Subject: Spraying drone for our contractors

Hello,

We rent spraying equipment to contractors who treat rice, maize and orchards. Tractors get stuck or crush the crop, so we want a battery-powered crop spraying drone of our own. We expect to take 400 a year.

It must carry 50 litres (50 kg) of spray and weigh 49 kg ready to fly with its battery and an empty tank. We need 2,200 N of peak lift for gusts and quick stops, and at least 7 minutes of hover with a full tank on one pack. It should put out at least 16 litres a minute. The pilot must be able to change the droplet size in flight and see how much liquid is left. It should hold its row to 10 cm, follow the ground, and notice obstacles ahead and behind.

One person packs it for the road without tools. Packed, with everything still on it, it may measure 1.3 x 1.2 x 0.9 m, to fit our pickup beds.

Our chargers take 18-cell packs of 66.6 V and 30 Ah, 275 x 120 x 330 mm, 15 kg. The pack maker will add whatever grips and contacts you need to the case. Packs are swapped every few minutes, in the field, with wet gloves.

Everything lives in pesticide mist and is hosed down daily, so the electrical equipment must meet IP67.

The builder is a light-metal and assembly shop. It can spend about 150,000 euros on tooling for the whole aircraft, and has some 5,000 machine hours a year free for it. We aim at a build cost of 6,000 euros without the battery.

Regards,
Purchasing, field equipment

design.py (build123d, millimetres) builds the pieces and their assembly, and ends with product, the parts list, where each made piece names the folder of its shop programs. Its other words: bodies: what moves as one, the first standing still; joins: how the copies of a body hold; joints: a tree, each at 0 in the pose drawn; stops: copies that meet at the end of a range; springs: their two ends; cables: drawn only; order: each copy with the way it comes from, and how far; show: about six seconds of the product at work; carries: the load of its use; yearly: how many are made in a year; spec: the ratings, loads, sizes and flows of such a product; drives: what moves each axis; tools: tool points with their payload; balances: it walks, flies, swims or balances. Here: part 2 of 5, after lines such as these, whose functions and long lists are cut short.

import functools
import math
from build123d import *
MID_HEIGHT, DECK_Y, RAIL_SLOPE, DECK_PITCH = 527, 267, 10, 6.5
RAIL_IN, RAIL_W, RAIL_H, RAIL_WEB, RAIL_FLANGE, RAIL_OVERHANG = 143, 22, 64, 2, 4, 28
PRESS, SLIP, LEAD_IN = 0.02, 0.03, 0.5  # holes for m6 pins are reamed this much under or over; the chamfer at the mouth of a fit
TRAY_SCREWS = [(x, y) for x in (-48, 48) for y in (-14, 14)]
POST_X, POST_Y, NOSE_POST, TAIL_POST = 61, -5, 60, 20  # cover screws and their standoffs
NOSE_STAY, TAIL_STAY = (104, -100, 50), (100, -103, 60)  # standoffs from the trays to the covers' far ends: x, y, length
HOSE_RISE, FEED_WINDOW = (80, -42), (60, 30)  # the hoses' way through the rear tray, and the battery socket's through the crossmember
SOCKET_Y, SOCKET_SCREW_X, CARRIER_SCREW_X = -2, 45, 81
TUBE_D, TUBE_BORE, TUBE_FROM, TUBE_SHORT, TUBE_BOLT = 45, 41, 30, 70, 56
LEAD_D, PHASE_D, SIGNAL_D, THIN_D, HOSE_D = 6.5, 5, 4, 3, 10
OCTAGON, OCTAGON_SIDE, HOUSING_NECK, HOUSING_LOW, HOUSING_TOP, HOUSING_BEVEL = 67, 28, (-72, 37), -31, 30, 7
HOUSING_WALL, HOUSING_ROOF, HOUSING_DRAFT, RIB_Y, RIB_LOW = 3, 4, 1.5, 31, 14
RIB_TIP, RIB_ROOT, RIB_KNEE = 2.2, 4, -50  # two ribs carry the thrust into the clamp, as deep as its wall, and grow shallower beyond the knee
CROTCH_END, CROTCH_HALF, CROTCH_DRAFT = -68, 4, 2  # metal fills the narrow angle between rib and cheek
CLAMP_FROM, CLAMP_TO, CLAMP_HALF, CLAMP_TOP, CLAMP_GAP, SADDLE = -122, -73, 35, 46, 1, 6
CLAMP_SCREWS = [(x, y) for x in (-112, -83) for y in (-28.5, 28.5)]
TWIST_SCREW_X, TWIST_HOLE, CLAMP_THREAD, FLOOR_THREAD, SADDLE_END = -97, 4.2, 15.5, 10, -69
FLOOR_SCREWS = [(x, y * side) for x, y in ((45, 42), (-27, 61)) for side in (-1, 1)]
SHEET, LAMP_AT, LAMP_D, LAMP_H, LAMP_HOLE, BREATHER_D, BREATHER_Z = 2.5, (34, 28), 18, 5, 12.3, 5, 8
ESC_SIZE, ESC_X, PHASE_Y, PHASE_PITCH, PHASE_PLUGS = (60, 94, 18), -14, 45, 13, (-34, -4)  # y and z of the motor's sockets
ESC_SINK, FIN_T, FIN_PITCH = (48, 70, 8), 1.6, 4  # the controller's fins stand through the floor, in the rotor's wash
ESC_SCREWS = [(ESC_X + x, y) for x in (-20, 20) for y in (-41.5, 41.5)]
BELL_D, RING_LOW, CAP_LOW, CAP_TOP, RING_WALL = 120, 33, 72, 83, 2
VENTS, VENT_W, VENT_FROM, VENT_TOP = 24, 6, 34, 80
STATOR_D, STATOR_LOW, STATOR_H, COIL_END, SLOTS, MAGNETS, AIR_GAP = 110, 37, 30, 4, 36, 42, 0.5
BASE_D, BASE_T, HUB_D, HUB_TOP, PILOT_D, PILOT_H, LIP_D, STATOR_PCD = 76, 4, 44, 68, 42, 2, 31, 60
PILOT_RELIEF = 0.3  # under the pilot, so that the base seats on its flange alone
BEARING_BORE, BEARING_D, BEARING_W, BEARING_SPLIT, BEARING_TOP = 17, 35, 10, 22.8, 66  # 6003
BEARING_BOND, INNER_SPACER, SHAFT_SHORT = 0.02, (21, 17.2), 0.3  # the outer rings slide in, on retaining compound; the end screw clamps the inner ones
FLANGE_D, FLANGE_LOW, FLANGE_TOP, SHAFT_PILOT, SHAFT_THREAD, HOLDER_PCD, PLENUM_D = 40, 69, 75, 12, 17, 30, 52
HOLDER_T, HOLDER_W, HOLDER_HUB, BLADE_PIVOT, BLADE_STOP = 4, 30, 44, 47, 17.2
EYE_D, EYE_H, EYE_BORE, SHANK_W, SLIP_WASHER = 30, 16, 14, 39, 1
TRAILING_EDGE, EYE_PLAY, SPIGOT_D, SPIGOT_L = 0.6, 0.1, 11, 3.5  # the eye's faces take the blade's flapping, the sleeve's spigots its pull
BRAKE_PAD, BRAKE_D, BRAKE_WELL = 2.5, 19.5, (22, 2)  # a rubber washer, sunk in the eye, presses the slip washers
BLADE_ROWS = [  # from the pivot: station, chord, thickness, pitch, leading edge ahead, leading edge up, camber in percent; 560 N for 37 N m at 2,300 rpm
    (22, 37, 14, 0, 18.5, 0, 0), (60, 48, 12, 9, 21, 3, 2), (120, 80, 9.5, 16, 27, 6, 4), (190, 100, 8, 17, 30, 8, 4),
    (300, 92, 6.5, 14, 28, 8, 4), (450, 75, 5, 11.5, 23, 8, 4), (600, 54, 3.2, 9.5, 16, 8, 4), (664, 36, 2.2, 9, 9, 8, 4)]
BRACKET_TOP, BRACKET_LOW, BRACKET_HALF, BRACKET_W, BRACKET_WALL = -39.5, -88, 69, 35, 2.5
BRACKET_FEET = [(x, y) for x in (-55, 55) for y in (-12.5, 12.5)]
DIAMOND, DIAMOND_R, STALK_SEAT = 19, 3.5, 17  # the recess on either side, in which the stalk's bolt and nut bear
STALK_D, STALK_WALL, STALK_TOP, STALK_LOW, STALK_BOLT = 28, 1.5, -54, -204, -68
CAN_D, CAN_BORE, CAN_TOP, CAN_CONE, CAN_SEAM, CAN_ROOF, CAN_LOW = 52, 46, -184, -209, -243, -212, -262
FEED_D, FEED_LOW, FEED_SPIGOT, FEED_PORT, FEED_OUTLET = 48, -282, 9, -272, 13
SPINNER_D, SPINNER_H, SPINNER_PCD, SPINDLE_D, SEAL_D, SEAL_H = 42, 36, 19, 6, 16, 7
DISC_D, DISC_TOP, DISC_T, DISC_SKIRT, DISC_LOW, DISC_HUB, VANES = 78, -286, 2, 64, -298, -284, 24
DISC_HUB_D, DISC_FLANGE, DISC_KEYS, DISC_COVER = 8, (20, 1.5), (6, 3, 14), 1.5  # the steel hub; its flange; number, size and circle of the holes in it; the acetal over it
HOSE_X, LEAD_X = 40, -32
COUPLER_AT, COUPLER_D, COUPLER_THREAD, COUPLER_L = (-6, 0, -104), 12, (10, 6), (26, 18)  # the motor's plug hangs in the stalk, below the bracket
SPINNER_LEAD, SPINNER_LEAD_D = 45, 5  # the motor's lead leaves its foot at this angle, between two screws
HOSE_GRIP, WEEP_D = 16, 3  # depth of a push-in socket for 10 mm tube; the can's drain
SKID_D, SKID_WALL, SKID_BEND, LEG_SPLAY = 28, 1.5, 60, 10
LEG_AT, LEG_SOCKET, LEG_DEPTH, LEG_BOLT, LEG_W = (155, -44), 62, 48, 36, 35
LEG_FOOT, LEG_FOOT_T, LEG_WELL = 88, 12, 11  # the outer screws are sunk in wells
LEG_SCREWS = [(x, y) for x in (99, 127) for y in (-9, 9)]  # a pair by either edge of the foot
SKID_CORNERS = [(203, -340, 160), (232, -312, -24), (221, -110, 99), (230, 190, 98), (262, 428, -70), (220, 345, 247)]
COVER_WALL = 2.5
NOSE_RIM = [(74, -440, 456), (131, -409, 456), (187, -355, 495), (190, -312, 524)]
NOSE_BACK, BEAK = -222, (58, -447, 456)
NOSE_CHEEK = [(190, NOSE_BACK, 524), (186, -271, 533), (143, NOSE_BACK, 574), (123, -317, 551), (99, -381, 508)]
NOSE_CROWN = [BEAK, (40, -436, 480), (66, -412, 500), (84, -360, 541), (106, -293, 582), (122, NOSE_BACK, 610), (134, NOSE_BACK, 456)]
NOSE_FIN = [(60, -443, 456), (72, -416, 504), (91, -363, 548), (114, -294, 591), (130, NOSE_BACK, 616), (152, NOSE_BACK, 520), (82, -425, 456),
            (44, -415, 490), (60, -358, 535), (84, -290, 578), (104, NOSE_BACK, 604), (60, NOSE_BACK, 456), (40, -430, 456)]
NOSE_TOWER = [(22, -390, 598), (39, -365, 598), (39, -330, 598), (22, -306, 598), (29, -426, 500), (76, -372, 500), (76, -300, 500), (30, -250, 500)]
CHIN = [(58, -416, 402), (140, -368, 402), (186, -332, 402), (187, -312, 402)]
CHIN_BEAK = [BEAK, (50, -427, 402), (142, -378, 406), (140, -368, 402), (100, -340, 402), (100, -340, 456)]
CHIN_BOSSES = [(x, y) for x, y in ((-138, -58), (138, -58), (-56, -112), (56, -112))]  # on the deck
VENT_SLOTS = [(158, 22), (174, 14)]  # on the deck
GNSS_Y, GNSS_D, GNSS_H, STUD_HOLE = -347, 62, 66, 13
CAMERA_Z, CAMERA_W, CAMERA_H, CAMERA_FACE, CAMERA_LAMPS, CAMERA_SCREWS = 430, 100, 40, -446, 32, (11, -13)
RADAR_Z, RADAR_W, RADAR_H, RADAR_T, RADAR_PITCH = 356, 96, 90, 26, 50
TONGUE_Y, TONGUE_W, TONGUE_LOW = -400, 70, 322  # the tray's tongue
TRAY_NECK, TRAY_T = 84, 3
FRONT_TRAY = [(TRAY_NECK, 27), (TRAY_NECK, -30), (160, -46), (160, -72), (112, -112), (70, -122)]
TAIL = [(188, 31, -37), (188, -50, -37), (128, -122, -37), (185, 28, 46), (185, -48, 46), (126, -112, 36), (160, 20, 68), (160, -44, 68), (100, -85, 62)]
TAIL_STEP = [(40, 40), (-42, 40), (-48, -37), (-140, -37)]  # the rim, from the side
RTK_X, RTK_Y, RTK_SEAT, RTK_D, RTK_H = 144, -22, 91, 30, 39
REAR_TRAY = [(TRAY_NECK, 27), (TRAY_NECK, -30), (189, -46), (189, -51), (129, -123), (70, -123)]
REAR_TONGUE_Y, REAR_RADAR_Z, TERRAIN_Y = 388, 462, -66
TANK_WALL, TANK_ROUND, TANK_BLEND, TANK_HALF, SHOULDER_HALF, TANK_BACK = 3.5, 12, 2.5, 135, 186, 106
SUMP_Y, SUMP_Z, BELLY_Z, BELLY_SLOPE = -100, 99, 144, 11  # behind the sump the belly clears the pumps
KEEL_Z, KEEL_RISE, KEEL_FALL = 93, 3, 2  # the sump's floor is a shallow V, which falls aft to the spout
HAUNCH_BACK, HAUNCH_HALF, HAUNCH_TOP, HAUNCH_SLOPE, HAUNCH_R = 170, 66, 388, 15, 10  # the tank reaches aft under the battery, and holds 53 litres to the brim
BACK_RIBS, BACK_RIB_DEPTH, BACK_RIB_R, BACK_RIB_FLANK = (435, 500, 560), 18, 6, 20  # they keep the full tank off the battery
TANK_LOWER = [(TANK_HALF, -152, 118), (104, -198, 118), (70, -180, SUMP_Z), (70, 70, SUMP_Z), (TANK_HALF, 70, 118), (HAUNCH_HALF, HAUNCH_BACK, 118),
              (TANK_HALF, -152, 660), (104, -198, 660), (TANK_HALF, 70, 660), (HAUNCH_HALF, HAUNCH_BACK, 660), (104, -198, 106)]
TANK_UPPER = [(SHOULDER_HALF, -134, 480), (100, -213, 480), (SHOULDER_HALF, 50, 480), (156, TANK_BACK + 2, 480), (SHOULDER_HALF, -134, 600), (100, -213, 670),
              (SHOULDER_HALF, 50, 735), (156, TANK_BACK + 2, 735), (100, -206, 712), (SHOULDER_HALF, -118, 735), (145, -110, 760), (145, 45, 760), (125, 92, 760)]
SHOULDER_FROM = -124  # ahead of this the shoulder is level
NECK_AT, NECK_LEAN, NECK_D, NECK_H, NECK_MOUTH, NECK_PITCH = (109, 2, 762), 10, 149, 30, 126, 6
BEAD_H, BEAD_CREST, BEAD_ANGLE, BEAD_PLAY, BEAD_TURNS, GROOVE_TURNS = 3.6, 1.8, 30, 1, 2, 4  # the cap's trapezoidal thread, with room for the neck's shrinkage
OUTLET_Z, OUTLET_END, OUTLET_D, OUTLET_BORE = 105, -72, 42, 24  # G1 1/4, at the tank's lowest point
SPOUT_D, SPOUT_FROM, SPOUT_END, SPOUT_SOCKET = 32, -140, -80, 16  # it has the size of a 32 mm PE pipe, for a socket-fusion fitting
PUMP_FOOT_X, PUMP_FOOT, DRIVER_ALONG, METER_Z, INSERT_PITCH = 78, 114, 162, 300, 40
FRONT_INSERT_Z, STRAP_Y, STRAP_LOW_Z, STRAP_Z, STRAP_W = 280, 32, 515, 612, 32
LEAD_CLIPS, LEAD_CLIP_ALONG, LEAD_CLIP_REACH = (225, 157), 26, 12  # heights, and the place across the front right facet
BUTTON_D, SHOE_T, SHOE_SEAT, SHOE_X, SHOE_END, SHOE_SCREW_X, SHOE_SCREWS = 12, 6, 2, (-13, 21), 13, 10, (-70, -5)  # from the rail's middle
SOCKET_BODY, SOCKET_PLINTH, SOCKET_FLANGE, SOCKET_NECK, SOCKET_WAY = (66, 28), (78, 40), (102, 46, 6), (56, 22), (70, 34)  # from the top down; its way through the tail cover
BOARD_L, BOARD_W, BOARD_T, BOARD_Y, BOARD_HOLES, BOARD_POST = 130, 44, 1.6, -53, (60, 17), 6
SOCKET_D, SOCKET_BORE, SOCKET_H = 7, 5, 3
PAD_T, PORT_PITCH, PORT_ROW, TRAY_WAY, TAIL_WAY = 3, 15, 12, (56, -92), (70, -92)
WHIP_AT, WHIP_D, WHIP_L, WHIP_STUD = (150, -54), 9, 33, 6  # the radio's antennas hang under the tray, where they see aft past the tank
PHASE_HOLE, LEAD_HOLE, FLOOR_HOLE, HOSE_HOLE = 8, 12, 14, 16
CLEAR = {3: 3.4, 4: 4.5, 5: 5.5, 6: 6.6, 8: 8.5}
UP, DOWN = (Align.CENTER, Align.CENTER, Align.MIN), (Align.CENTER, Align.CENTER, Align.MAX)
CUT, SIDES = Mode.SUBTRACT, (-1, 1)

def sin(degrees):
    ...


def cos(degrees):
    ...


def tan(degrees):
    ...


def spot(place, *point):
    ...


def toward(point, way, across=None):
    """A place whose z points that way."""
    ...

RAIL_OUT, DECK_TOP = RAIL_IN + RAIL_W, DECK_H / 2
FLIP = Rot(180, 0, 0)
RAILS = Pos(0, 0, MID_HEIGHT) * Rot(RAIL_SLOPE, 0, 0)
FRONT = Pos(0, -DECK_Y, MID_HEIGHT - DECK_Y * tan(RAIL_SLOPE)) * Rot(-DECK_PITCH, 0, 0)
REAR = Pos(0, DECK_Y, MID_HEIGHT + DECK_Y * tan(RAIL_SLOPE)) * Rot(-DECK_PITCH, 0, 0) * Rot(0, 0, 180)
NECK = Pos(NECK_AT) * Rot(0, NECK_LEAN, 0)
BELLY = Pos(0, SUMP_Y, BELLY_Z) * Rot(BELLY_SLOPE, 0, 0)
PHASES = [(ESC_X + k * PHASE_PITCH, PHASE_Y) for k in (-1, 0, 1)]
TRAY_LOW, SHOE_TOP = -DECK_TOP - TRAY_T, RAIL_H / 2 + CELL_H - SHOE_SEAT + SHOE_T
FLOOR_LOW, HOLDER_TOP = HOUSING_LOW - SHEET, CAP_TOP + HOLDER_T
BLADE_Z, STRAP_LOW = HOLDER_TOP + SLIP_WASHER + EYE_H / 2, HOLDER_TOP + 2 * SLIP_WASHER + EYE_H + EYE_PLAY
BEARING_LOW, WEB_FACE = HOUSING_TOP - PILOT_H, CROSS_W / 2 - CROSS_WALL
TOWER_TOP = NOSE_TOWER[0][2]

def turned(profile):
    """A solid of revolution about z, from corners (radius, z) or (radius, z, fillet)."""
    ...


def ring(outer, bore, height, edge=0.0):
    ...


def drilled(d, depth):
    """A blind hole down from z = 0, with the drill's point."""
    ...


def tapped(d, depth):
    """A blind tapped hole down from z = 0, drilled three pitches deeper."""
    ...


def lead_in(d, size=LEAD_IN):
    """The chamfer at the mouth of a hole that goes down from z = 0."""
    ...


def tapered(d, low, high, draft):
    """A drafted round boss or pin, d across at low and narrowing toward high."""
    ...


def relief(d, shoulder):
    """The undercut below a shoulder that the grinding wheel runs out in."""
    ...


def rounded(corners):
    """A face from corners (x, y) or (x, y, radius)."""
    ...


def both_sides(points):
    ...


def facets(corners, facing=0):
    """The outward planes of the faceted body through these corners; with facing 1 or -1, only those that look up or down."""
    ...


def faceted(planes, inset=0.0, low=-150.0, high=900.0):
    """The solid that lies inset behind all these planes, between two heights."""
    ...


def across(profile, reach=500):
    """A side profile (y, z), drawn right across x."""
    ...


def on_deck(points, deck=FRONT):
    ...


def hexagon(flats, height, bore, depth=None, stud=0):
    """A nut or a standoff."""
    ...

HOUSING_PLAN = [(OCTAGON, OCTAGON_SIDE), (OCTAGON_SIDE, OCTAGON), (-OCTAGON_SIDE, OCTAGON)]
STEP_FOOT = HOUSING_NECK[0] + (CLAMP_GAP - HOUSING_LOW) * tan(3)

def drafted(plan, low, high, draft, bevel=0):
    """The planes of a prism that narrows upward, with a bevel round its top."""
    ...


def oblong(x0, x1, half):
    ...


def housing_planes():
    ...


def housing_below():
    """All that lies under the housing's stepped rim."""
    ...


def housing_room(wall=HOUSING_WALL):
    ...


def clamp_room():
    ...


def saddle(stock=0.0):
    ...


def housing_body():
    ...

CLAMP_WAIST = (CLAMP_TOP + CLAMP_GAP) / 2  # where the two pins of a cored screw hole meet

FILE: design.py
@functools.cache
def housing_casting():
    roof = HOUSING_TOP - HOUSING_ROOF
    with BuildPart() as part:
        add(housing_body())
        add([housing_room(), clamp_room()], mode=CUT)
        with BuildPart(mode=Mode.PRIVATE) as inside:  # ribs, bosses and the motor's seat
            for side in SIDES:
                add(across([(side * RIB_Y + y, z) for y, z in both_sides([(RIB_TIP / 2, CLAMP_GAP), (RIB_ROOT / 2, roof + 1)])], SADDLE / 2 - CLAMP_TO))
                with Locations((0, side * (RIB_Y + CROTCH_HALF))):
                    add(faceted(drafted(oblong(CLAMP_TO - SADDLE / 2, CROTCH_END, CROTCH_HALF), CLAMP_GAP, roof + 1, -CROTCH_DRAFT), low=CLAMP_GAP))
            split(bisect_by=Plane((RIB_KNEE, 0, CLAMP_GAP), z_dir=(CLAMP_GAP - RIB_LOW, 0, OCTAGON - RIB_KNEE)))
            with Locations(FLOOR_SCREWS):
                add(tapered(10.5, roof + 1, HOUSING_LOW, 1.2))
            add(tapered(PILOT_D + 4, roof + 1, roof - PILOT_H, 5))
            add(faceted(housing_planes(), HOUSING_WALL / 2), mode=Mode.INTERSECT)
        add(inside.part)
        with Locations(CLAMP_SCREWS):
            add(tapered(11, CLAMP_TOP - 3, CLAMP_GAP, 0.8))
            add(turned([(0, 0), (3.2, 0), (CLEAR[5] / 2, CLAMP_WAIST), (3.2, CLAMP_TOP + 1), (0, CLAMP_TOP + 1)]), mode=CUT)
        add([housing_below(), saddle(0.5)], mode=CUT)
        add(tapered(LIP_D + 0.8, roof - PILOT_H - 1, HOUSING_TOP + 1, 3), mode=CUT)
        with PolarLocations(STATOR_PCD / 2, 4, 45):
            add(tapered(CLEAR[6] + 0.6, roof - 0.2, HOUSING_TOP + 1, 3), mode=CUT)
        with Locations(PHASES):
            add(tapered(PHASE_HOLE + 0.4, roof - 0.2, HOUSING_TOP + 1, 3), mode=CUT)
    return part.part


def breathers():
    """A hole in either cheek of the neck."""
    (x0, y0), (x1, y1) = HOUSING_PLAN[-1], HOUSING_NECK
    return [toward(((x0 + x1) / 2, side * (y0 + y1) / 2, BREATHER_Z), (y1 - y0, side * (x0 - x1), 0)) for side in SIDES]


def make_motor_housing():
    with BuildPart() as part:
        add(housing_casting())
        add(saddle(), mode=CUT)
        with Locations((0, 0, BEARING_LOW - PILOT_RELIEF)):
            Cylinder(PILOT_D / 2, 2 * PILOT_H, align=UP, mode=CUT)
        with Locations([Pos(x, y, HOUSING_LOW) * FLIP for x, y in FLOOR_SCREWS]):
            add(tapped(4, FLOOR_THREAD), mode=CUT)
        with Locations(breathers()):
            Cylinder(BREATHER_D / 2, 2 * HOUSING_WALL, align=DOWN, mode=CUT)
    return part.part


def clamp_section():
    with BuildSketch() as section:
        add(rounded(both_sides([(CLAMP_HALF, 0, 0.5), (CLAMP_HALF, FLOOR_LOW + 7, 2), (CLAMP_HALF - 7, FLOOR_LOW + 1, 2)])))
        Circle(TUBE_D / 2, mode=CUT)
        for side in SIDES:
            add(rounded([(side * x, z, 1.5) for x, z in ((7, FLOOR_LOW + 4.5), (23, FLOOR_LOW + 4.5), (23, FLOOR_LOW + 20))]), mode=CUT)
    return section.face()


def make_clamp_cap():
    with BuildPart() as part:
        with BuildSketch(Plane.YZ.offset(CLAMP_FROM)):
            add(clamp_section())
        extrude(amount=CLAMP_TO - CLAMP_FROM)
        with Locations(CLAMP_SCREWS):
            add(tapped(5, CLAMP_THREAD), mode=CUT)
        with Locations((TWIST_SCREW_X, 0)):
            Hole(2)
    return part.part


def floor_outline(sprays):
    half = [*HOUSING_PLAN, (STEP_FOOT, HOUSING_NECK[1] + 1)]
    with BuildSketch() as sketch:
        add(rounded([(x, y, 2) for x, y in half] + [(x, -y, 2) for x, y in reversed(half)]))
        with Locations(FLOOR_SCREWS + ESC_SCREWS + sprays * BRACKET_FEET):
            Circle(CLEAR[4] / 2, mode=CUT)
        with Locations((ESC_X, 0)):
            RectangleRounded(ESC_SINK[0] + 1, ESC_SINK[1] + 2, 1, mode=CUT)
        for centre, d in [(LAMP_AT, LAMP_HOLE)] + sprays * [((HOSE_X, 0), FLOOR_HOLE)]:
            with Locations(centre):
                Circle(d / 2, mode=CUT)
    return sketch.face()


def plate(face, thickness):
    with BuildPart() as part:
        extrude(face, thickness)
    return part.part


def make_front_floor():
    return plate(floor_outline(False), SHEET)


def make_rear_floor():
    return plate(floor_outline(True), SHEET)


ESC_FACE, ESC_TOP, PLUG_DEPTH = ESC_X - ESC_SIZE[0] / 2, HOUSING_LOW + ESC_SIZE[2], 8
ESC_SOCKETS = [(8, -9, LEAD_D), (-8, -9, LEAD_D), (18, -9, SIGNAL_D), (-18, -9, SIGNAL_D)]  # y, z, lead: plus, minus, and a command input on either side, of which one is the rotor's and one the atomizer's


def make_speed_controller():
    """In the housing's coordinates. Its plate is screwed to the floor, on heat paste; its leads plug into two sealed blocks."""
    length, width, height = ESC_SINK
    with BuildPart() as part:
        with Locations((ESC_X, 0, HOUSING_LOW)):
            Box(*ESC_SIZE, align=UP)
            fillet(part.edges().filter_by(Axis.Z), 6)
            with GridLocations(FIN_PITCH, 0, int(length / FIN_PITCH), 1):
                Box(FIN_T, width, height, align=DOWN)
        with Locations((LEAD_X, 0, HOUSING_LOW)):  # the atomizer's socket lies between the fins
            Cylinder(SIGNAL_D, height, align=DOWN, mode=CUT)
        with Locations((ESC_FACE, 0, ESC_TOP)):
            Box(12, 48, 10, align=(Align.MIN, Align.CENTER, Align.MIN))
        with Locations((ESC_X, PHASE_PLUGS[0], ESC_TOP)):
            Box(3 * PHASE_PITCH, 12, 14, align=(Align.CENTER, Align.MAX, Align.MIN))
        sockets = [(toward((ESC_FACE, y, z), (-1, 0, 0)), d) for y, z, d in ESC_SOCKETS] + [(toward((x, *PHASE_PLUGS), (0, 1, 0)), PHASE_D) for x, y in PHASES]
        for mouth, d in sockets:
            with Locations(mouth):
                add(keyed(d + 1.5, PLUG_DEPTH), mode=CUT)
        with Locations(lifted(ESC_SCREWS, HOUSING_LOW)):
            Cylinder(2, 8, align=UP, mode=CUT)
    return part.part


def make_status_lamp():
    """A panel lamp on an M12 stud."""
    return turned([(0, 10), (6, 10), (6, 0), (LAMP_D / 2, 0), (LAMP_D / 2, -LAMP_H, 3), (0, -LAMP_H)])


# ---------------------------------------------------------------- motor and propeller


def base_profile():
    """From the bore's shoulder down to its mouth, and round the outside to the lip."""
    hub, flange, seat = HUB_D / 2 - 0.02, HOUSING_TOP + BASE_T, (BEARING_D + BEARING_BOND) / 2
    return [(seat, BEARING_TOP), (seat, BEARING_LOW + 0.5), (seat + 0.5, BEARING_LOW), (PILOT_D / 2 - 0.5, BEARING_LOW), (PILOT_D / 2 - 0.02, BEARING_LOW + 0.5),
            (PILOT_D / 2 - 0.02, HOUSING_TOP), (BASE_D / 2, HOUSING_TOP), (BASE_D / 2, flange), (hub, flange), (hub, HUB_TOP - 1), (hub - 0.5, HUB_TOP), (LIP_D / 2, HUB_TOP), (LIP_D / 2, BEARING_TOP)]


def make_motor_base():
    with BuildPart() as part:
        add(turned(base_profile()))
        with PolarLocations(STATOR_PCD / 2, 4, 45):
            Hole(CLEAR[6] / 2, HUB_TOP)
    return part.part


def make_stator():
    low, r = HOUSING_TOP + BASE_T, STATOR_D / 2
    with BuildPart() as part:
        add(turned([(HUB_D / 2, low), (BASE_D / 2 - 2, low), (BASE_D / 2 - 2, STATOR_LOW), (BASE_D / 2 + 3, STATOR_LOW), (BASE_D / 2 + 3, STATOR_LOW + STATOR_H),
                    (BASE_D / 2 - 2, STATOR_LOW + STATOR_H), (BASE_D / 2 - 2, low + 16), (HUB_D / 2 + 3, low + 16), (HUB_D / 2 + 3, low + 28), (HUB_D / 2, low + 28)]))
        with Locations((0, 0, STATOR_LOW + STATOR_H / 2)):
            with PolarLocations(r - 8.2, SLOTS):
                Box(12, 6.4, STATOR_H + 2 * COIL_END)  # coils
            with PolarLocations(r - 1.3, SLOTS):
                Box(2.2, 8, STATOR_H)  # pole shoes
        with Locations((0, 0, low)):
            with PolarLocations(STATOR_PCD / 2, 4, 45):
                Cylinder(3, 16, align=UP, mode=CUT)
    return part.part


def make_magnet_ring():
    bore, face = BELL_D - 2 * RING_WALL, STATOR_D / 2 + AIR_GAP
    with BuildPart() as part:
        with Locations((0, 0, RING_LOW)):
            add(ring(BELL_D, bore, CAP_LOW - RING_LOW))
        with Locations((0, 0, STATOR_LOW + STATOR_H / 2)):
            with PolarLocations((face + bore / 2) / 2, MAGNETS):
                Box(bore / 2 - face, 7, STATOR_H)
    return part.part


def bearing(inner):
    return ring(BEARING_SPLIT, BEARING_BORE, BEARING_W) if inner else ring(BEARING_D, BEARING_SPLIT + 0.1, BEARING_W)


SPACER_OUT, SPACER_L = BEARING_D - 0.4, BEARING_TOP - BEARING_LOW - 2 * BEARING_W


def make_bearing_spacer():
    return ring(SPACER_OUT, LIP_D, SPACER_L, 0.3)


def make_inner_spacer():
    """As long as the outer one, with which it is faced: it backs the upper ring while the shaft is pressed in, and keeps the screw's pull off the balls."""
    return ring(*INNER_SPACER, SPACER_L, 0.3)


JOURNAL_D, SHAFT_END = BEARING_BORE + 0.006, BEARING_LOW + SHAFT_SHORT  # k5


def shaft_profile(stock=0.0):
    r, collar, pilot, top = JOURNAL_D / 2 + stock, BEARING_SPLIT / 2 - 0.9, SHAFT_PILOT / 2 - 0.015, HOLDER_TOP - 0.5
    return [(0, SHAFT_END), (JOURNAL_D / 2 - 0.5, SHAFT_END), (r, SHAFT_END + 1 + 2 * stock), (r, BEARING_TOP), (collar, BEARING_TOP), (collar, FLANGE_LOW - 1.2),
            (collar + 1.2, FLANGE_LOW), (FLANGE_D / 2, FLANGE_LOW), (FLANGE_D / 2, FLANGE_TOP), (pilot + 0.6, FLANGE_TOP), (pilot, FLANGE_TOP + 0.6), (pilot, top - 0.8), (pilot - 0.8, top), (0, top)]


def make_motor_shaft():
    with BuildPart() as part:
        add(turned(shaft_profile()))
        add(relief(JOURNAL_D, BEARING_TOP), mode=CUT)
        with Locations(Pos(0, 0, SHAFT_END) * FLIP):
            add(tapped(10, SHAFT_THREAD), mode=CUT)
        with PolarLocations(HOLDER_PCD / 2, 4, 45):
            Hole(2.5, CAP_TOP)
    return part.part


def bell_profile():
    spigot, low = BELL_D / 2 - RING_WALL + 0.035, CAP_LOW - 4
    return [(SHAFT_PILOT / 2, CAP_TOP), (BELL_D / 2 - 1, CAP_TOP), (BELL_D / 2, CAP_TOP - 1), (BELL_D / 2, CAP_LOW), (spigot, CAP_LOW), (spigot, low + 0.8), (spigot - 0.4, low),
            (STATOR_D / 2, low), (STATOR_D / 2, CAP_LOW), (PLENUM_D / 2, CAP_LOW), (PLENUM_D / 2, FLANGE_TOP), (SHAFT_PILOT / 2 + 0.8, FLANGE_TOP), (SHAFT_PILOT / 2, FLANGE_TOP + 0.8)]


VENT_ANGLES = [360 * k / VENTS for k in range(VENTS) if k % (VENTS // 2)]  # the two left out leave metal for the pivot screws


def make_bell_cap():
    with BuildPart() as part:
        add(turned(bell_profile()))
        with BuildSketch(Plane.XY.offset(VENT_TOP)):
            with Locations([Rot(0, 0, angle) * Pos((VENT_FROM + BELL_D / 2 + VENT_W) / 2, 0) for angle in VENT_ANGLES]):
                SlotCenterToCenter(BELL_D / 2 + VENT_W - VENT_FROM, VENT_W)
        extrude(amount=-VENT_TOP, mode=CUT)
        with PolarLocations(HOLDER_PCD / 2, 4, 45):
            Hole(CLEAR[5] / 2, HOLDER_TOP)
        with PolarLocations(BLADE_PIVOT, 2):
            Hole(4, HOLDER_TOP)
    return part.part


def holder_outline(lower):
    with BuildSketch() as sketch:
        SlotCenterToCenter(2 * BLADE_PIVOT, HOLDER_W)
        if lower:
            Circle(HOLDER_HUB / 2)
            Circle(SHAFT_PILOT / 2 + 0.15, mode=CUT)
            with PolarLocations(HOLDER_PCD / 2, 4, 45):
                Circle(CLEAR[5] / 2, mode=CUT)
    return sketch.face()


def stop_pin_mouths(lower):
    return [Pos(side * (BLADE_PIVOT - BLADE_STOP), 0) * (Pos(0, 0, HOLDER_T) if lower else FLIP) for side in SIDES]


def holder(lower):
    with BuildPart() as part:
        extrude(holder_outline(lower), HOLDER_T)
        with PolarLocations(BLADE_PIVOT - BLADE_STOP, 2):
            Hole((4 - PRESS) / 2 if lower else 2.1)
        with PolarLocations(BLADE_PIVOT, 2):
            Hole(SPIGOT_D / 2)
        with Locations(stop_pin_mouths(lower)):  # the pins are pressed flush with the holder's underside
            add(lead_in(4 - PRESS if lower else 4.2), mode=CUT)
    return part.part


def make_blade_holder():
    return holder(True)


def make_blade_strap():
    return holder(False)


SLEEVE_OUT, SLEEVE_BORE = EYE_BORE - 0.1, 8.2


def pivot_profile():
    """From the upper spigot's end along the outside to the lower one's."""
    r, spigot, top = SLEEVE_OUT / 2, SPIGOT_D / 2 - 0.02, STRAP_LOW - HOLDER_TOP
    upper = [(spigot - 0.4, top + SPIGOT_L), (spigot, top + SPIGOT_L - 0.4), (spigot, top), (r - 0.3, top), (r, top - 0.3)]
    return upper + [(x, top - z) for x, z in reversed(upper)]


def make_pivot_sleeve():
    profile = pivot_profile()
    return turned([(SLEEVE_BORE / 2, profile[0][1]), *profile, (SLEEVE_BORE / 2, profile[-1][1])])


def aerofoil(station, chord, thickness, pitch, ahead, up, camber, spin):
    """From the trailing edge along the underside, round the nose, and back over the top."""
    points = []
    for k in range(-8, 9):
        s = (1 - cos(22.5 * k)) / 2
        rise = thickness / 2.2 * sin(22.5 * k) * (1 + 0.45 * cos(22.5 * k)) + chord * camber / 25 * s * (1 - s) + TRAILING_EDGE * k / 16
        points.append((station, spin * (ahead - chord * s * cos(pitch) - rise * sin(pitch)), up - chord * s * sin(pitch) + rise * cos(pitch)))
    return Wire([Edge.make_spline(points, parameters=list(range(17))), Edge.make_line(points[-1], points[0])])


def blade(spin):  # in two hands, so that the rotors' torques cancel
    """56 x 20 inch folding blade, moulded round a bronze eye; its shoulders meet the stop pin at a right angle either way."""
    with BuildPart() as part:
        with BuildSketch():
            Circle(EYE_D / 2)
            add(rounded([(2, -SHANK_W / 2), (BLADE_ROWS[0][0] + 4, -SHANK_W / 2, 2), (BLADE_ROWS[0][0] + 4, SHANK_W / 2, 2), (2, SHANK_W / 2)]))
            Circle(EYE_BORE / 2, mode=CUT)
        extrude(amount=EYE_H / 2, both=True)
        with Locations((0, 0, EYE_H / 2)):
            Cylinder(BRAKE_WELL[0] / 2, BRAKE_WELL[1], align=DOWN, mode=CUT)
        add(Solid.make_loft([aerofoil(*row, spin) for row in BLADE_ROWS]))
    return part.part


# ---------------------------------------------------------------- atomizer


def bracket_planes():
    half, low = BRACKET_W / 2, STALK_D / 2 + 4
    return facets([(x * sx, y * sy, z) for x, y, z in ((BRACKET_HALF, half + 0.8, BRACKET_TOP), (low, half, BRACKET_LOW)) for sx in SIDES for sy in SIDES], -1)


@functools.cache
def bracket_moulding():
    with BuildPart() as part:
        add(faceted(bracket_planes(), high=BRACKET_TOP))
        add(faceted(bracket_planes(), BRACKET_WALL, high=0), mode=CUT)
        with BuildPart(mode=Mode.PRIVATE) as inside:  # the stalk's socket and four screw bosses
            add(tapered(STALK_D + 6.4, BRACKET_LOW, STALK_TOP + 2, 0.6))
            with Locations(BRACKET_FEET):
                add(tapered(9, BRACKET_LOW, FLOOR_LOW, 0.6))
            add(faceted(bracket_planes(), 1, high=0), mode=Mode.INTERSECT)
        add(inside.part)
        add(turned([(0, BRACKET_LOW - 1), (STALK_D / 2 - 0.05, BRACKET_LOW - 1), (STALK_D / 2 - 0.4, STALK_TOP), (STALK_D / 2 - 3, STALK_TOP), (STALK_D / 2 - 3, BRACKET_TOP), (0, BRACKET_TOP)]), mode=CUT)
        with Locations(BRACKET_FEET):
            add(tapered(3.6, FLOOR_LOW + 1, FLOOR_LOW - 15, 0.5), mode=CUT)
        with Locations((HOSE_X, 0)):
            add(tapered(HOSE_D + 2.5, BRACKET_TOP, BRACKET_LOW, 1), mode=CUT)
    return part.part


STALK_SOCKET = STALK_D + 0.05


def diamond(side):
    return toward((0, side * STALK_SEAT, STALK_BOLT), (0, side, 0), (1, 0, 1)) * rounded([(x, y, DIAMOND_R) for x, y in oblong(-DIAMOND / 2, DIAMOND / 2, DIAMOND / 2)])


def make_atomizer_bracket():
    with BuildPart() as part:
        add(bracket_moulding())
        with Locations((0, 0, STALK_TOP)):  # the socket is bored true
            Cylinder(STALK_SOCKET / 2, STALK_TOP - BRACKET_LOW, align=DOWN, mode=CUT)
        with Locations(toward((0, 0, STALK_BOLT), (0, 1, 0))):
            Cylinder(CLEAR[5] / 2, 2 * BRACKET_W, mode=CUT)
        for side in SIDES:
            extrude(diamond(side), BRACKET_WALL, mode=CUT)
    return part.part


def make_stalk():
    with BuildPart() as part:
        with Locations((0, 0, STALK_LOW)):
            add(ring(STALK_D, STALK_D - 2 * STALK_WALL, STALK_TOP - STALK_LOW))
        with Locations(toward((0, 0, STALK_BOLT), (0, 1, 0))):
            Cylinder(CLEAR[5] / 2, BRACKET_W, mode=CUT)
    return part.part


def can_profile():
    r, socket = CAN_D / 2, STALK_D / 2 + 0.05
    return [(4, CAN_ROOF), (4, CAN_ROOF + 4), (socket - 1.3, CAN_ROOF + 4), (socket - 1.3, STALK_LOW), (socket, STALK_LOW), (socket, CAN_TOP), (socket + 1.2, CAN_TOP), (socket + 1.2, CAN_TOP - 5),
            (r, CAN_CONE), (r, CAN_SEAM + 0.75), (r - 0.6, CAN_SEAM + 0.75), (r - 0.6, CAN_SEAM - 0.75), (r, CAN_SEAM - 0.75), (r, CAN_LOW + 1), (r - 1, CAN_LOW), (CAN_BORE / 2, CAN_LOW), (CAN_BORE / 2, CAN_ROOF)]


CAN_SCREWS = [toward((0, side * CAN_D / 2, CAN_LOW + FEED_SPIGOT / 2), (0, side, 0)) for side in SIDES]
WEEP = toward((-CAN_D / 2, 0, CAN_LOW + FEED_SPIGOT + WEEP_D / 2), (-1, 0, 0))
SPINNER_WAY = (SPINNER_PCD / 2 * cos(SPINNER_LEAD), SPINNER_PCD / 2 * sin(SPINNER_LEAD))


def make_atomizer_can():
    with BuildPart() as part:
        add(turned(can_profile()))
        with Locations((0, 0, CAN_ROOF)):
            with PolarLocations(SPINNER_PCD / 2, 4):
                Cylinder(CLEAR[3] / 2, 10, mode=CUT)
            with Locations(SPINNER_WAY):
                Cylinder(SPINNER_LEAD_D / 2, 10, mode=CUT)
        with Locations(CAN_SCREWS):
            Cylinder(CLEAR[3] / 2, 10, mode=CUT)
        with Locations(WEEP):
            Cylinder(WEEP_D / 2, 10, mode=CUT)
    return part.part


def feed_profile():
    top, spigot, hole = CAN_LOW + FEED_SPIGOT, CAN_BORE / 2 - 0.03, SPINDLE_D / 2 + 1
    return [(hole, FEED_LOW), (FEED_D / 2 - 1, FEED_LOW), (FEED_D / 2, FEED_LOW + 1), (FEED_D / 2, CAN_LOW), (spigot, CAN_LOW), (spigot, top - 0.6), (spigot - 0.6, top),
            (SEAL_D / 2 + 0.5, top), (SEAL_D / 2, top - 1), (SEAL_D / 2, top - SEAL_H - 1), (hole, top - SEAL_H - 1)]


PORT_FACE, PORT_SEAT, PORT_D, PORT_THREAD, PORT_DEPTH, OUTLET_HOLE, CAN_THREAD = FEED_D / 2 - 1.5, 16, 10, 8, 12, 7, 7  # M10 x 1
RING_SCREWS = [place * Pos(0, 0, (CAN_BORE - CAN_D) / 2) for place in CAN_SCREWS]

def make_feed_ring():
    with BuildPart() as part:
        add(turned(feed_profile()))
        with Locations(toward((PORT_FACE, 0, FEED_PORT), (1, 0, 0))):
            Cylinder(PORT_SEAT / 2, FEED_D, align=UP, mode=CUT)
            Cylinder(PORT_D / 2, PORT_THREAD, align=DOWN, mode=CUT)
            add(drilled(PORT_D - 1, PORT_DEPTH), mode=CUT)
        with Locations(Pos(FEED_OUTLET, 0, FEED_LOW) * FLIP):
            add(drilled(OUTLET_HOLE, FEED_PORT - FEED_LOW), mode=CUT)
        with Locations(RING_SCREWS):
            add(tapped(3, CAN_THREAD), mode=CUT)
    return part.part


def push_in(start, mouth):
    """A push-in socket for the hose, with its release ring, along z."""
    return turned([(0, start), (8, start), (8, mouth - 3), (6.5, mouth - 3), (6.5, mouth), (0, mouth)])


def push_in_bore(mouth):
    return turned([(0, 0), (3.5, 0), (3.5, mouth - HOSE_GRIP), (HOSE_D / 2 + 0.05, mouth - HOSE_GRIP), (HOSE_D / 2 + 0.05, mouth), (0, mouth)])


ELBOW_MOUTH, PUMP_MOUTH = 24, 50


def make_hose_elbow():
    reach = HOSE_X - PORT_FACE
    with BuildPart() as part:
        add(hexagon(13, 5, 7))
        Cylinder(PORT_D / 2, 6, align=DOWN)
        Cylinder(5.5, reach, align=UP)
        with Locations(Pos(0, 0, reach) * Rot(0, 90, 0)):
            add(push_in(-6, ELBOW_MOUTH))
            add(push_in_bore(ELBOW_MOUTH), mode=CUT)
        with Locations((0, 0, -6)):
            Cylinder(3.5, reach + 9, align=UP, mode=CUT)
    return part.part


def make_atomizer_socket():
    """On a short lead from the speed controller; the plug's nut comes up to z = 0."""
    r, (thread_d, depth), length = COUPLER_D / 2, COUPLER_THREAD, COUPLER_L[0]
    with BuildPart() as part:
        add(turned([(0, -depth), (thread_d / 2 - 0.5, -depth), (thread_d / 2, 0.5 - depth), (thread_d / 2, 0), (r, 0), (r, length - 8), (SIGNAL_D / 2 + 1, length), (0, length)]))
        with Locations(Pos(0, 0, -depth) * FLIP):
            add(keyed(SOCKET_D, PLUG_DEPTH), mode=CUT)
    return part.part


def make_atomizer_plug():
    """On the motor's lead. Its nut turns on the keyed body."""
    r, (thread_d, depth), length = COUPLER_D / 2, COUPLER_THREAD, COUPLER_L[1]
    with BuildPart() as part:
        add(turned([(0, -depth), (thread_d / 2, -depth), (thread_d / 2, 0), (r, 0), (r, 6 - length), (SIGNAL_D / 2 + 1, -length), (0, -length)]))
        with Locations(Pos(0, 0, -depth) * FLIP):
            add(keyed(SOCKET_D - 0.2, PLUG_DEPTH - 1))
    return part.part


def make_spinner_stator():
    r = SPINNER_D / 2 - 3
    with BuildPart() as part:
        add(turned([(3.1, 0), (r, 0), (r, -4), (6, -4), (6, -6), (r, -6), (r, 5 - SPINNER_H), (3.1, 5 - SPINNER_H)]))
        with Locations((0, 0, -6)):
            with PolarLocations(r - 3, 12, 15):
                Box(9, 1.2, SPINNER_H, align=DOWN, mode=CUT)
        with Locations(SPINNER_WAY):
            Cylinder(SPINNER_LEAD_D / 2, 4, align=DOWN, mode=CUT)
        with PolarLocations(SPINNER_PCD / 2, 4):
            Cylinder(1.5, 4, align=DOWN, mode=CUT)
    return part.part


DISC_SEAT, DISC_NUT, DISC_FLAT = 5, DISC_LOW + 1, 2.1


def make_spinner_rotor():
    r, hub, nut = SPINNER_D / 2, DISC_HUB - CAN_ROOF, DISC_NUT - CAN_ROOF
    with BuildPart() as part:
        add(turned([(0, -1), (SPINDLE_D / 2, -1), (SPINDLE_D / 2, 3 - SPINNER_H), (r - 2.7, 3 - SPINNER_H), (r - 2.7, -5), (r, -5), (r, -SPINNER_H), (SPINDLE_D / 2, -SPINNER_H),
                    (SPINDLE_D / 2, hub), (DISC_SEAT / 2, hub), (DISC_SEAT / 2, nut + 1), (2, nut + 1), (2, nut - 4.5), (0, nut - 4.5)]))
        with Locations((DISC_FLAT, 0, hub)):
            Box(2, SPINDLE_D, hub - nut, align=(Align.MIN, Align.CENTER, Align.MAX), mode=CUT)
    return part.part


DISC_BOSS = DISC_FLANGE[1] + 2 * DISC_COVER
KEY_HOLES = [Rot(0, 0, 360 * k / DISC_KEYS[0]) * Pos(DISC_KEYS[2] / 2, 0, -DISC_COVER) for k in range(DISC_KEYS[0])]


def disc_hub_profile():
    """From the face that meets the spindle's shoulder to the one that the nut bears on; the disc's top is z = 0."""
    r, rim, top, low = DISC_HUB_D / 2, DISC_FLANGE[0] / 2, DISC_HUB - DISC_TOP, DISC_NUT - DISC_TOP
    return [(r - 0.3, top), (r, top - 0.3), (r, -DISC_COVER, 0.4), (rim, -DISC_COVER), (rim, DISC_COVER - DISC_BOSS), (r, DISC_COVER - DISC_BOSS, 0.4), (r, low + 0.3), (r - 0.3, low)]


def disc_hub_bore():
    with BuildSketch() as sketch:
        Circle(DISC_SEAT / 2 + 0.015)
        with Locations((DISC_FLAT + 0.015, 0)):
            Rectangle(2, SPINDLE_D, align=(Align.MIN, Align.CENTER), mode=CUT)
    return sketch.face()


def disc_hub_blank():
    profile = disc_hub_profile()
    with BuildPart() as part:
        add(turned([(0, profile[0][1]), *profile, (0, profile[-1][1])]))
        with Locations(KEY_HOLES):
            Cylinder(DISC_KEYS[1] / 2, DISC_FLANGE[1], align=DOWN, mode=CUT)
    return part.part


def make_disc_hub():
    """The nut clamps it on the spindle's shoulder, steel on steel, and the spindle's flat drives it."""
    with BuildPart() as part:
        add(disc_hub_blank())
        extrude(disc_hub_bore(), DISC_TOP - DISC_LOW, both=True, mode=CUT)
    return part.part


def make_atomizer_disc():
    """Moulded round its hub, and through the holes in the hub's flange."""
    r, skirt, boss, low = DISC_D / 2, DISC_SKIRT / 2, DISC_FLANGE[0] / 2 + DISC_T, DISC_LOW - DISC_TOP
    with BuildPart() as part:
        add(turned([(0, 0), (r, 0), (r, 0.6 - DISC_T), (skirt, -DISC_T - 0.6, 0.6), (skirt - 0.2, low), (skirt - 1.7, low), (skirt - 1.9, -DISC_T, 0.6),
                    (boss + 0.2, -DISC_T, 0.6), (boss, -DISC_BOSS, 1), (0, -DISC_BOSS)]))
        with BuildSketch():  # vanes that fling the liquid out
            with PolarLocations((FEED_OUTLET + 5 + r - 6) / 2, VANES):
                Rectangle(r - 6 - FEED_OUTLET - 5, 1.2)
        extrude(amount=2.5)
        add(disc_hub_blank(), mode=CUT)
    return part.part


# ---------------------------------------------------------------- landing gear

LEG = Pos(LEG_AT[0], 0, LEG_AT[1]) * Rot(0, 180 - LEG_SPLAY, 0)  # z runs down the leg


def leg_point(x, along):
    point = spot(LEG, -x, 0, along)
    return point.X, point.Z


def socket_outline():
    half, foot = LEG_W / 2, -DECK_TOP - LEG_FOOT_T
    return rounded([(LEG_FOOT, -DECK_TOP), (LEG_FOOT, foot), (LEG_FOOT + 26, foot, 5.5), (LEG_FOOT + 26, foot - 30, 8), (*leg_point(-half - 10, LEG_SOCKET), 4), (*leg_point(half, LEG_SOCKET), 2),
                    (*leg_point(half, 3), 2), (RAIL_IN + 2, LEG_AT[1], 5.5), (RAIL_IN - 4, -DECK_TOP)])


def make_leg_socket():
    with BuildPart() as part:
        extrude(Plane.XZ * socket_outline(), LEG_W / 2, both=True)
        with Locations(LEG * Pos(0, 0, LEG_SOCKET - LEG_DEPTH)):
            Cylinder(SKID_D / 2 + 0.25, LEG_SOCKET, align=UP, mode=CUT)
        with Locations(LEG * Pos(0, 0, LEG_SOCKET)):
            add(lead_in(SKID_D + 0.5, 2 * LEAD_IN), mode=CUT)
        with Locations(LEG * Pos(0, 0, LEG_BOLT) * Rot(90, 0, 0)):
            Cylinder(CLEAR[5] / 2, LEG_W, mode=CUT)
        with Locations([(x, y, -DECK_TOP) for x, y in LEG_SCREWS]):
            Cylinder(CLEAR[6] / 2, LEG_FOOT_T, align=DOWN, mode=CUT)
        with Locations(lifted(LEG_SCREWS[2:], -DECK_TOP - LEG_FOOT_T)):
            Cylinder(LEG_WELL / 2, LEG_SOCKET, align=DOWN, mode=CUT)
    return part.part


def leg_place(deck, side):
    """The socket's place at that deck, on the right (1) or left (-1) of the aircraft."""
    return deck * Rot(0, 0, 0 if (side > 0) == (deck is FRONT) else 180)


def skid_corners(side):
    ends = [[spot(leg_place(deck, side) * LEG, 0, 0, z) for z in (LEG_SOCKET - LEG_DEPTH, LEG_SOCKET + 22)] for deck in (FRONT, REAR)]
    return [*ends[0], *[Vector(side * x, y, z) for x, y, z in SKID_CORNERS], *reversed(ends[1])]


def skid(side):
    corners = skid_corners(side)
    with BuildPart() as part:
        with BuildLine() as path:
            FilletPolyline(corners, radius=SKID_BEND)
        with BuildSketch(Plane(corners[0], z_dir=corners[1] - corners[0])):
            Circle(SKID_D / 2)
            Circle(SKID_D / 2 - SKID_WALL, mode=CUT)
        sweep(path=path.wire())
        with Locations([leg_place(deck, side) * LEG * Pos(0, 0, LEG_BOLT) * Rot(90, 0, 0) for deck in (FRONT, REAR)]):
            Cylinder(CLEAR[5] / 2, LEG_W, mode=CUT)
    return part.part


def make_right_skid():
    return skid(1)


def make_left_skid():
    return skid(-1)


# ---------------------------------------------------------------- trays and covers, in their deck's coordinates


def tongue_plane(deck):
    """The outer face of a tray's upright tongue, with z outward."""
    return toward((0, TONGUE_Y, 0), (0, -1, 0), (1, 0, 0)) if deck is FRONT else toward((0, REAR_TONGUE_Y, 0), (0, 1, 0), (-1, 0, 0))


def tray_bend(deck):
    """Where the tray's bend begins, its angle, and the tongue's length after it."""
    angle = 90 + (DECK_PITCH if deck is FRONT else -DECK_PITCH)
    face = Plane(deck.inverse() * tongue_plane(deck))
    centre_z = TRAY_LOW - TRAY_T
    start = face.origin.Y + (-2 * TRAY_T - (centre_z - face.origin.Z) * face.z_dir.Z) / face.z_dir.Y
    low = TONGUE_LOW if deck is FRONT else REAR_RADAR_Z - RADAR_Z + TONGUE_LOW
    return start, angle, spot(deck, 0, start, centre_z).Z - low


def stays(deck):
    return both_sides([(NOSE_STAY if deck is FRONT else TAIL_STAY)[:2]])


def tray_holes(deck):
    """Holes as (x, y, diameter) in the floor, and (x, height, diameter) in the tongue."""
    radar = lambda z: [(x * RADAR_PITCH / 2, z + y * RADAR_PITCH / 2, CLEAR[4]) for x in SIDES for y in SIDES] + [(0, z, 10)]
    floor = [(x, y, CLEAR[4]) for x, y in TRAY_SCREWS + stays(deck)]
    if deck is FRONT:
        floor += [(x, y, CLEAR[4]) for x, y in CHIN_BOSSES] + [(x * BOARD_HOLES[0], BOARD_Y + y * BOARD_HOLES[1], 3) for x in SIDES for y in SIDES] + [(x, y, LEAD_HOLE) for x, y in both_sides([TRAY_WAY])]
        floor += [(x, y, CLEAR[WHIP_STUD]) for x, y in both_sides([WHIP_AT])]
        return floor, radar(RADAR_Z) + [(x * CAMERA_SCREWS[0], CAMERA_Z + CAMERA_SCREWS[1], 3) for x in SIDES] + [(0, CAMERA_Z, 10)]
    floor += [(x, y, HOSE_HOLE) for x, y in both_sides([HOSE_RISE])] + [(x, TERRAIN_Y + y, d) for x, y, d in radar(0)] + [(*TAIL_WAY, LEAD_HOLE)]
    return floor, radar(REAR_RADAR_Z)


def tray_floor(deck):
    corners = FRONT_TRAY if deck is FRONT else REAR_TRAY
    start = tray_bend(deck)[0]
    relief = [(TONGUE_W / 2 + 4, corners[-1][1]), (TONGUE_W / 2 + 4, max(corners[-1][1], start) + 4), (TONGUE_W / 2, max(corners[-1][1], start) + 4), (TONGUE_W / 2, start)]
    return both_sides([*corners, *relief])


def tray(deck):
    start, angle, length = tray_bend(deck)
    floor, tongue = tray_holes(deck)
    centre = Pos(0, start, TRAY_LOW - TRAY_T)
    with BuildPart() as part:
        extrude(Pos(0, 0, -DECK_TOP) * rounded(tray_floor(deck)), -TRAY_T)
        with BuildSketch(Plane.XZ.offset(-start)):
            with Locations((0, TRAY_LOW + TRAY_T / 2)):
                Rectangle(TONGUE_W, TRAY_T)
        revolve(axis=Axis(centre.position, (1, 0, 0)), revolution_arc=angle)
        with Locations(centre * Rot(angle, 0, 0) * Pos(0, 0, TRAY_T)):
            Box(TONGUE_W, length, TRAY_T, align=(Align.CENTER, Align.MAX, Align.MIN))
        for place, d in [(Pos(x, y, -DECK_TOP), d) for x, y, d in floor] + [(deck.inverse() * tongue_plane(deck) * Pos(x, z, 0), d) for x, z, d in tongue]:
            with Locations(place):
                Cylinder(d / 2, 3 * TRAY_T, mode=CUT)
    return part.part


def make_front_tray():
    return tray(FRONT)


def make_rear_tray():
    return tray(REAR)


def nose_below():
    """All that lies under the seam between nose cover and chin."""
    seam = [(0, -600, NOSE_RIM[1][2]), *NOSE_RIM[1:], (0, -100, NOSE_RIM[-1][2]), (0, -100, 200), (0, -600, 200)]
    return across([p[1:] for p in on_deck(seam)])


@functools.cache
def nose_body(inset=0.0):
    bodies = [both_sides(NOSE_RIM + NOSE_CHEEK), both_sides(NOSE_CROWN), both_sides(NOSE_TOWER), NOSE_FIN, [(-x, y, z) for x, y, z in NOSE_FIN]]
    fence = [Plane(p, z_dir=way) for p, way in zip(on_deck([BEAK]), [(0, -1, 0.2)])]
    with BuildPart() as part:
        for corners in bodies:
            add(faceted(facets(on_deck(corners), 1) + fence, inset, low=-50))
    return part.part


def screw_well(seat):
    """The cup in a cover that a screw's head sits in, with its hole."""
    return turned([(0, seat - 5), (CLEAR[4] / 2, seat - 5), (CLEAR[4] / 2, seat + COVER_WALL), (5, seat + COVER_WALL), (6, seat + 50), (0, seat + 50)])


def well_boss(seat, wall=COVER_WALL):
    return turned([(0, seat + COVER_WALL - wall), (5 + wall, seat + COVER_WALL - wall), (6 + wall, seat + 50), (0, seat + 50)])


def stay_boss(length):
    """It hangs from the cover to the top of a standoff, and takes a heat-set insert M4."""
    low = length - DECK_TOP
    return turned([(2.5, low), (4.8, low), (4.8 + 50 * tan(1), low + 50), (2.5, low + 50)])


GNSS = FRONT.inverse() * Pos(0, GNSS_Y, TOWER_TOP)


@functools.cache
def nose_moulding():
    seat = DECK_TOP + NOSE_POST
    with BuildPart() as part:
        add(nose_body())
        with BuildPart(mode=Mode.PRIVATE) as room:
            add(nose_body(COVER_WALL))
            with Locations(both_sides([(POST_X, POST_Y)])):
                add(well_boss(seat), mode=CUT)
            with Locations(stays(FRONT)):
                add(stay_boss(NOSE_STAY[2]), mode=CUT)
        add([room.part, nose_below()], mode=CUT)
        with Locations(both_sides([(POST_X, POST_Y)])):
            add(screw_well(seat), mode=CUT)
        with BuildSketch(Plane.XY.offset(DECK_TOP)):
            with Locations(both_sides(VENT_SLOTS)):
                SlotOverall(26, 6, rotation=90)
        extrude(amount=150, mode=CUT)
    return part.part


def make_nose_cover():
    with BuildPart() as part:
        add(nose_moulding())
        with Locations(GNSS):
            Cylinder(STUD_HOLE / 2, 4 * COVER_WALL, mode=CUT)
    return part.part


CHIN_END = on_deck(NOSE_RIM)[-1][1]


@functools.cache
def chin_body(inset=0.0):
    with BuildPart() as part:
        add(faceted([p for p in facets(on_deck(both_sides(NOSE_RIM + CHIN)), -1) if p.z_dir.Y < 0.5], inset, high=60))
        add(faceted([p for p in facets(on_deck(both_sides(CHIN_BEAK)), -1) if p.z_dir.Y < 0.5] + [Plane((x * 150, 0, 0), z_dir=(x, 0, -0.1)) for x in SIDES], inset, high=-20))
    return part.part


def camera_window():
    middle = Vector(on_deck([(0, CAMERA_FACE + 12, CAMERA_Z)])[0])
    with BuildPart() as part:
        with BuildSketch(Plane(middle + Vector(0, 25, 0), x_dir=(1, 0, 0), z_dir=(0, -1, 0))):
            SlotOverall(CAMERA_W + 1.5, CAMERA_H + 2.5)
        extrude(amount=100, taper=-0.6)
    return part.part


def chin_boss_core():
    """The boss is hollow from below, up to the screw's hole."""
    return tapered(7.5, -110, TRAY_LOW - 17, 1)


def make_chin():
    with BuildPart() as part:
        add(chin_body())
        split(bisect_by=Plane((0, CHIN_END, 0), z_dir=(0, -1, 0)))
        add(chin_body(COVER_WALL), mode=CUT)
        with BuildPart(mode=Mode.PRIVATE) as bosses:
            with Locations(CHIN_BOSSES):
                add(tapered(12, -110, TRAY_LOW, 1))
            add(chin_body(COVER_WALL / 2), mode=Mode.INTERSECT)
        add(bosses.part)
        add(nose_below(), mode=Mode.INTERSECT)
        with Locations(CHIN_BOSSES):
            add(tapered(3.6, TRAY_LOW + 1, TRAY_LOW - 15, 0.5), mode=CUT)
            add(chin_boss_core(), mode=CUT)
        with BuildSketch(Plane.XY.offset(-80)):  # the tray's tongue and the radar's lead pass here
            with Locations((0, on_deck([(0, TONGUE_Y + 9, CHIN[0][2])])[0][1])):
                RectangleRounded(TONGUE_W + 4, 23, 2)
        extrude(amount=-30, mode=CUT)
        with Locations(stays(FRONT)):  # a key reaches the nose cover's screws, and water runs out
            add(tapered(10, TRAY_LOW - 5, -110, 1), mode=CUT)
        add(camera_window(), mode=CUT)
    return part.part


def tail_below():
    return across([*TAIL_STEP, (TAIL_STEP[-1][0] - 200, TAIL_STEP[-1][1]), (TAIL_STEP[-1][0] - 200, -300), (300, -300), (300, TAIL_STEP[0][1])])


RTK_SEATS = [Pos(side * RTK_X, RTK_Y, RTK_SEAT) * Rot(-DECK_PITCH, 0, 0) for side in SIDES]


@functools.cache
def tail_body(inset=0.0):
    with BuildPart() as part:
        add(faceted(facets(both_sides(TAIL), 1), inset, low=-60))
        with Locations(RTK_SEATS):
            add(turned([(0, -inset), (RTK_D / 2 + 1 - inset, -inset), (RTK_D / 2 + 7 - inset, -40), (0, -40)]))
    return part.part


def make_tail_cover():
    seat = DECK_TOP + TAIL_POST
    with BuildPart() as part:
        add(tail_body())
        with BuildPart(mode=Mode.PRIVATE) as room:
            add(tail_body(COVER_WALL))
            with Locations(both_sides([(POST_X, POST_Y)])):
                add(well_boss(seat), mode=CUT)
            with Locations(stays(REAR)):
                add(stay_boss(TAIL_STAY[2]), mode=CUT)
        add([room.part, tail_below()], mode=CUT)
        with Locations(both_sides([(POST_X, POST_Y)])):
            add(screw_well(seat), mode=CUT)
        with BuildSketch(Plane.XY.offset(seat)):
            with Locations((0, SOCKET_Y)):
                RectangleRounded(*SOCKET_WAY, 4)  # the battery socket stands through
            with Locations(both_sides([(RTK_X, RTK_Y)])):
                Circle(STUD_HOLE / 2)
        extrude(amount=50, mode=CUT)
    return part.part


# ---------------------------------------------------------------- tank and plumbing

SHOULDER = Plane(RAILS * Pos(0, 0, SHOE_TOP) * FLIP)
FACET_WAY = (Vector(TANK_LOWER[0]) - Vector(TANK_LOWER[1])).normalized()
TANK_INSERTS = {  # z points out of the wall
    "pump": [BELLY * Pos(side * PUMP_FOOT_X, PUMP_FOOT, 0) * FLIP for side in SIDES],
    "driver": [BELLY * Pos(side * INSERT_PITCH, DRIVER_ALONG, 0) * FLIP for side in SIDES],
    "meter": [toward((side * INSERT_PITCH, HAUNCH_BACK, METER_Z), (0, 1, 0)) for side in SIDES],
    "strap": [toward((side * SHOULDER_HALF, STRAP_Y, STRAP_Z), (side, 0, 0)) for side in SIDES],
    "shoe": [RAILS * Pos(side * (RAIL_IN + RAIL_W / 2 + SHOE_SCREW_X), y, SHOE_TOP) * FLIP for side in SIDES for y in SHOE_SCREWS],
    "lead": [toward(Vector(*TANK_LOWER[1][:2], z) + FACET_WAY * LEAD_CLIP_ALONG, (FACET_WAY.Y, -FACET_WAY.X, 0), (0, 0, 1)) for z in LEAD_CLIPS],
    "front": [toward((side * INSERT_PITCH, TANK_LOWER[1][1], FRONT_INSERT_Z), (0, -1, 0)) for side in SIDES]}
OUTLET = toward((0, OUTLET_END, OUTLET_Z), (0, 1, 0), (1, 0, 0))
SPOUT, SPOUT_BORE = OUTLET * Pos(0, 0, SPOUT_END - OUTLET_END), SPOUT_D - 2 * TANK_WALL


def creases(solid):
    """The edges at which two faces meet at an angle."""
    normals = {}
    for face in solid.faces():
        for edge in face.edges():
            middle = edge @ 0.5
            normals.setdefault(edge, []).append(face.normal_at(middle))
    return [edge for edge, ways in normals.items() if ways[0].dot(ways[-1]) < cos(5)]


def back_rib(z):
    """A groove across the back wall, grown by the radius that rounds the tank."""
    r, reach = BACK_RIB_R + TANK_ROUND, 2 * BACK_RIB_DEPTH
    y = TANK_BACK - BACK_RIB_DEPTH + BACK_RIB_R
    point, half = y - r / sin(BACK_RIB_FLANK), r / cos(BACK_RIB_FLANK) + reach * tan(BACK_RIB_FLANK)
    section = rounded([(point, z, r), (y + reach, z - half), (y + reach, z + half)])
    return Solid.extrude(Plane.YZ.offset(-SHOULDER_HALF) * section, (2 * SHOULDER_HALF, 0, 0))


def battery_room():
    """The step over the haunch, grown by the radius that rounds the tank."""
    y, reach = TANK_BACK - TANK_ROUND, HAUNCH_BACK - TANK_BACK + 2 * TANK_ROUND
    z, top = HAUNCH_TOP - TANK_ROUND * tan(45 - HAUNCH_SLOPE / 2), NECK_AT[2]
    section = rounded([(y, z, HAUNCH_R + TANK_ROUND), (y + reach, z - reach * tan(HAUNCH_SLOPE)), (y + reach, top), (y, top)])
    return Solid.extrude(Plane.YZ.offset(-SHOULDER_HALF) * section, (2 * SHOULDER_HALF, 0, 0))


def spout(inset):
    """A gutter under the keel, which runs out through the sump's back wall."""
    r, start = SPOUT_D / 2 - inset, SPOUT_FROM - SPOUT_END + inset
    return SPOUT * turned([(0, start), (r, start, TANK_ROUND - inset), (r, -inset), (0, -inset)])


@functools.cache
def tank_body(inset=0.0):
    lower = [plane for plane in facets(both_sides(TANK_LOWER)) if plane.z_dir.Z > -cos(1)]
    keel = [Plane((0, SUMP_Y, KEEL_Z), z_dir=(side * tan(KEEL_RISE), -tan(KEEL_FALL), -1)) for side in SIDES]
    sump = [*keel, Plane((0, SUMP_Y, 0), z_dir=(0, 1, 0)), Plane.XY.offset(BELLY_Z + 60)]
    level = Plane(SHOULDER.origin + Vector(0, 1, tan(RAIL_SLOPE)) * (SHOULDER_FROM - SHOULDER.origin.Y), z_dir=(0, 0, -1))
    upper = facets(both_sides(TANK_UPPER)) + [SHOULDER, level, Plane(NECK * Pos(0, 0, -3))]
    with BuildPart() as part:
        cores = [faceted(lower + [Plane(BELLY * FLIP)], TANK_ROUND).cut(battery_room(), *map(back_rib, BACK_RIBS)), faceted(lower + sump, TANK_ROUND), faceted(upper, TANK_ROUND)]
        bodies = [core.solid().offset_3d([], TANK_ROUND - inset, kind=Kind.ARC) for core in cores]
        with BuildPart(mode=Mode.PRIVATE) as neck:
            Cylinder(NECK_D / 2 - inset, 3 * NECK_H - 2 * inset, align=DOWN)
            fillet(neck.edges().filter_by(GeomType.CIRCLE), 6 - inset)
        bodies.append(NECK * Pos(0, 0, NECK_H - inset) * neck.part)
        add([*bodies, spout(inset)])
        fillet([edge for edge in creases(part.part) if not SPOUT_END - inset - 0.1 < edge.center().Y < SPOUT_END + 0.1 or edge.center().Z > OUTLET_Z + SPOUT_D], TANK_BLEND + inset)
    return part.part


def thread_turn(crest, tip):
    """One right-handed turn of the neck's thread, from z = 0 on the x axis."""
    root, flank = NECK_D / 2 - 0.5, tan(BEAD_ANGLE / 2)
    half = tip / 2 + (crest - root) * flank
    with BuildPart() as part:
        with BuildLine() as path:
            Helix(NECK_PITCH, NECK_PITCH, crest)
        with BuildSketch(Plane.XZ):
            Polygon((root, -half), (crest, -tip / 2), (crest, tip / 2), (root, half), align=None)
        sweep(path=path.wire(), is_frenet=True)
    return part.part
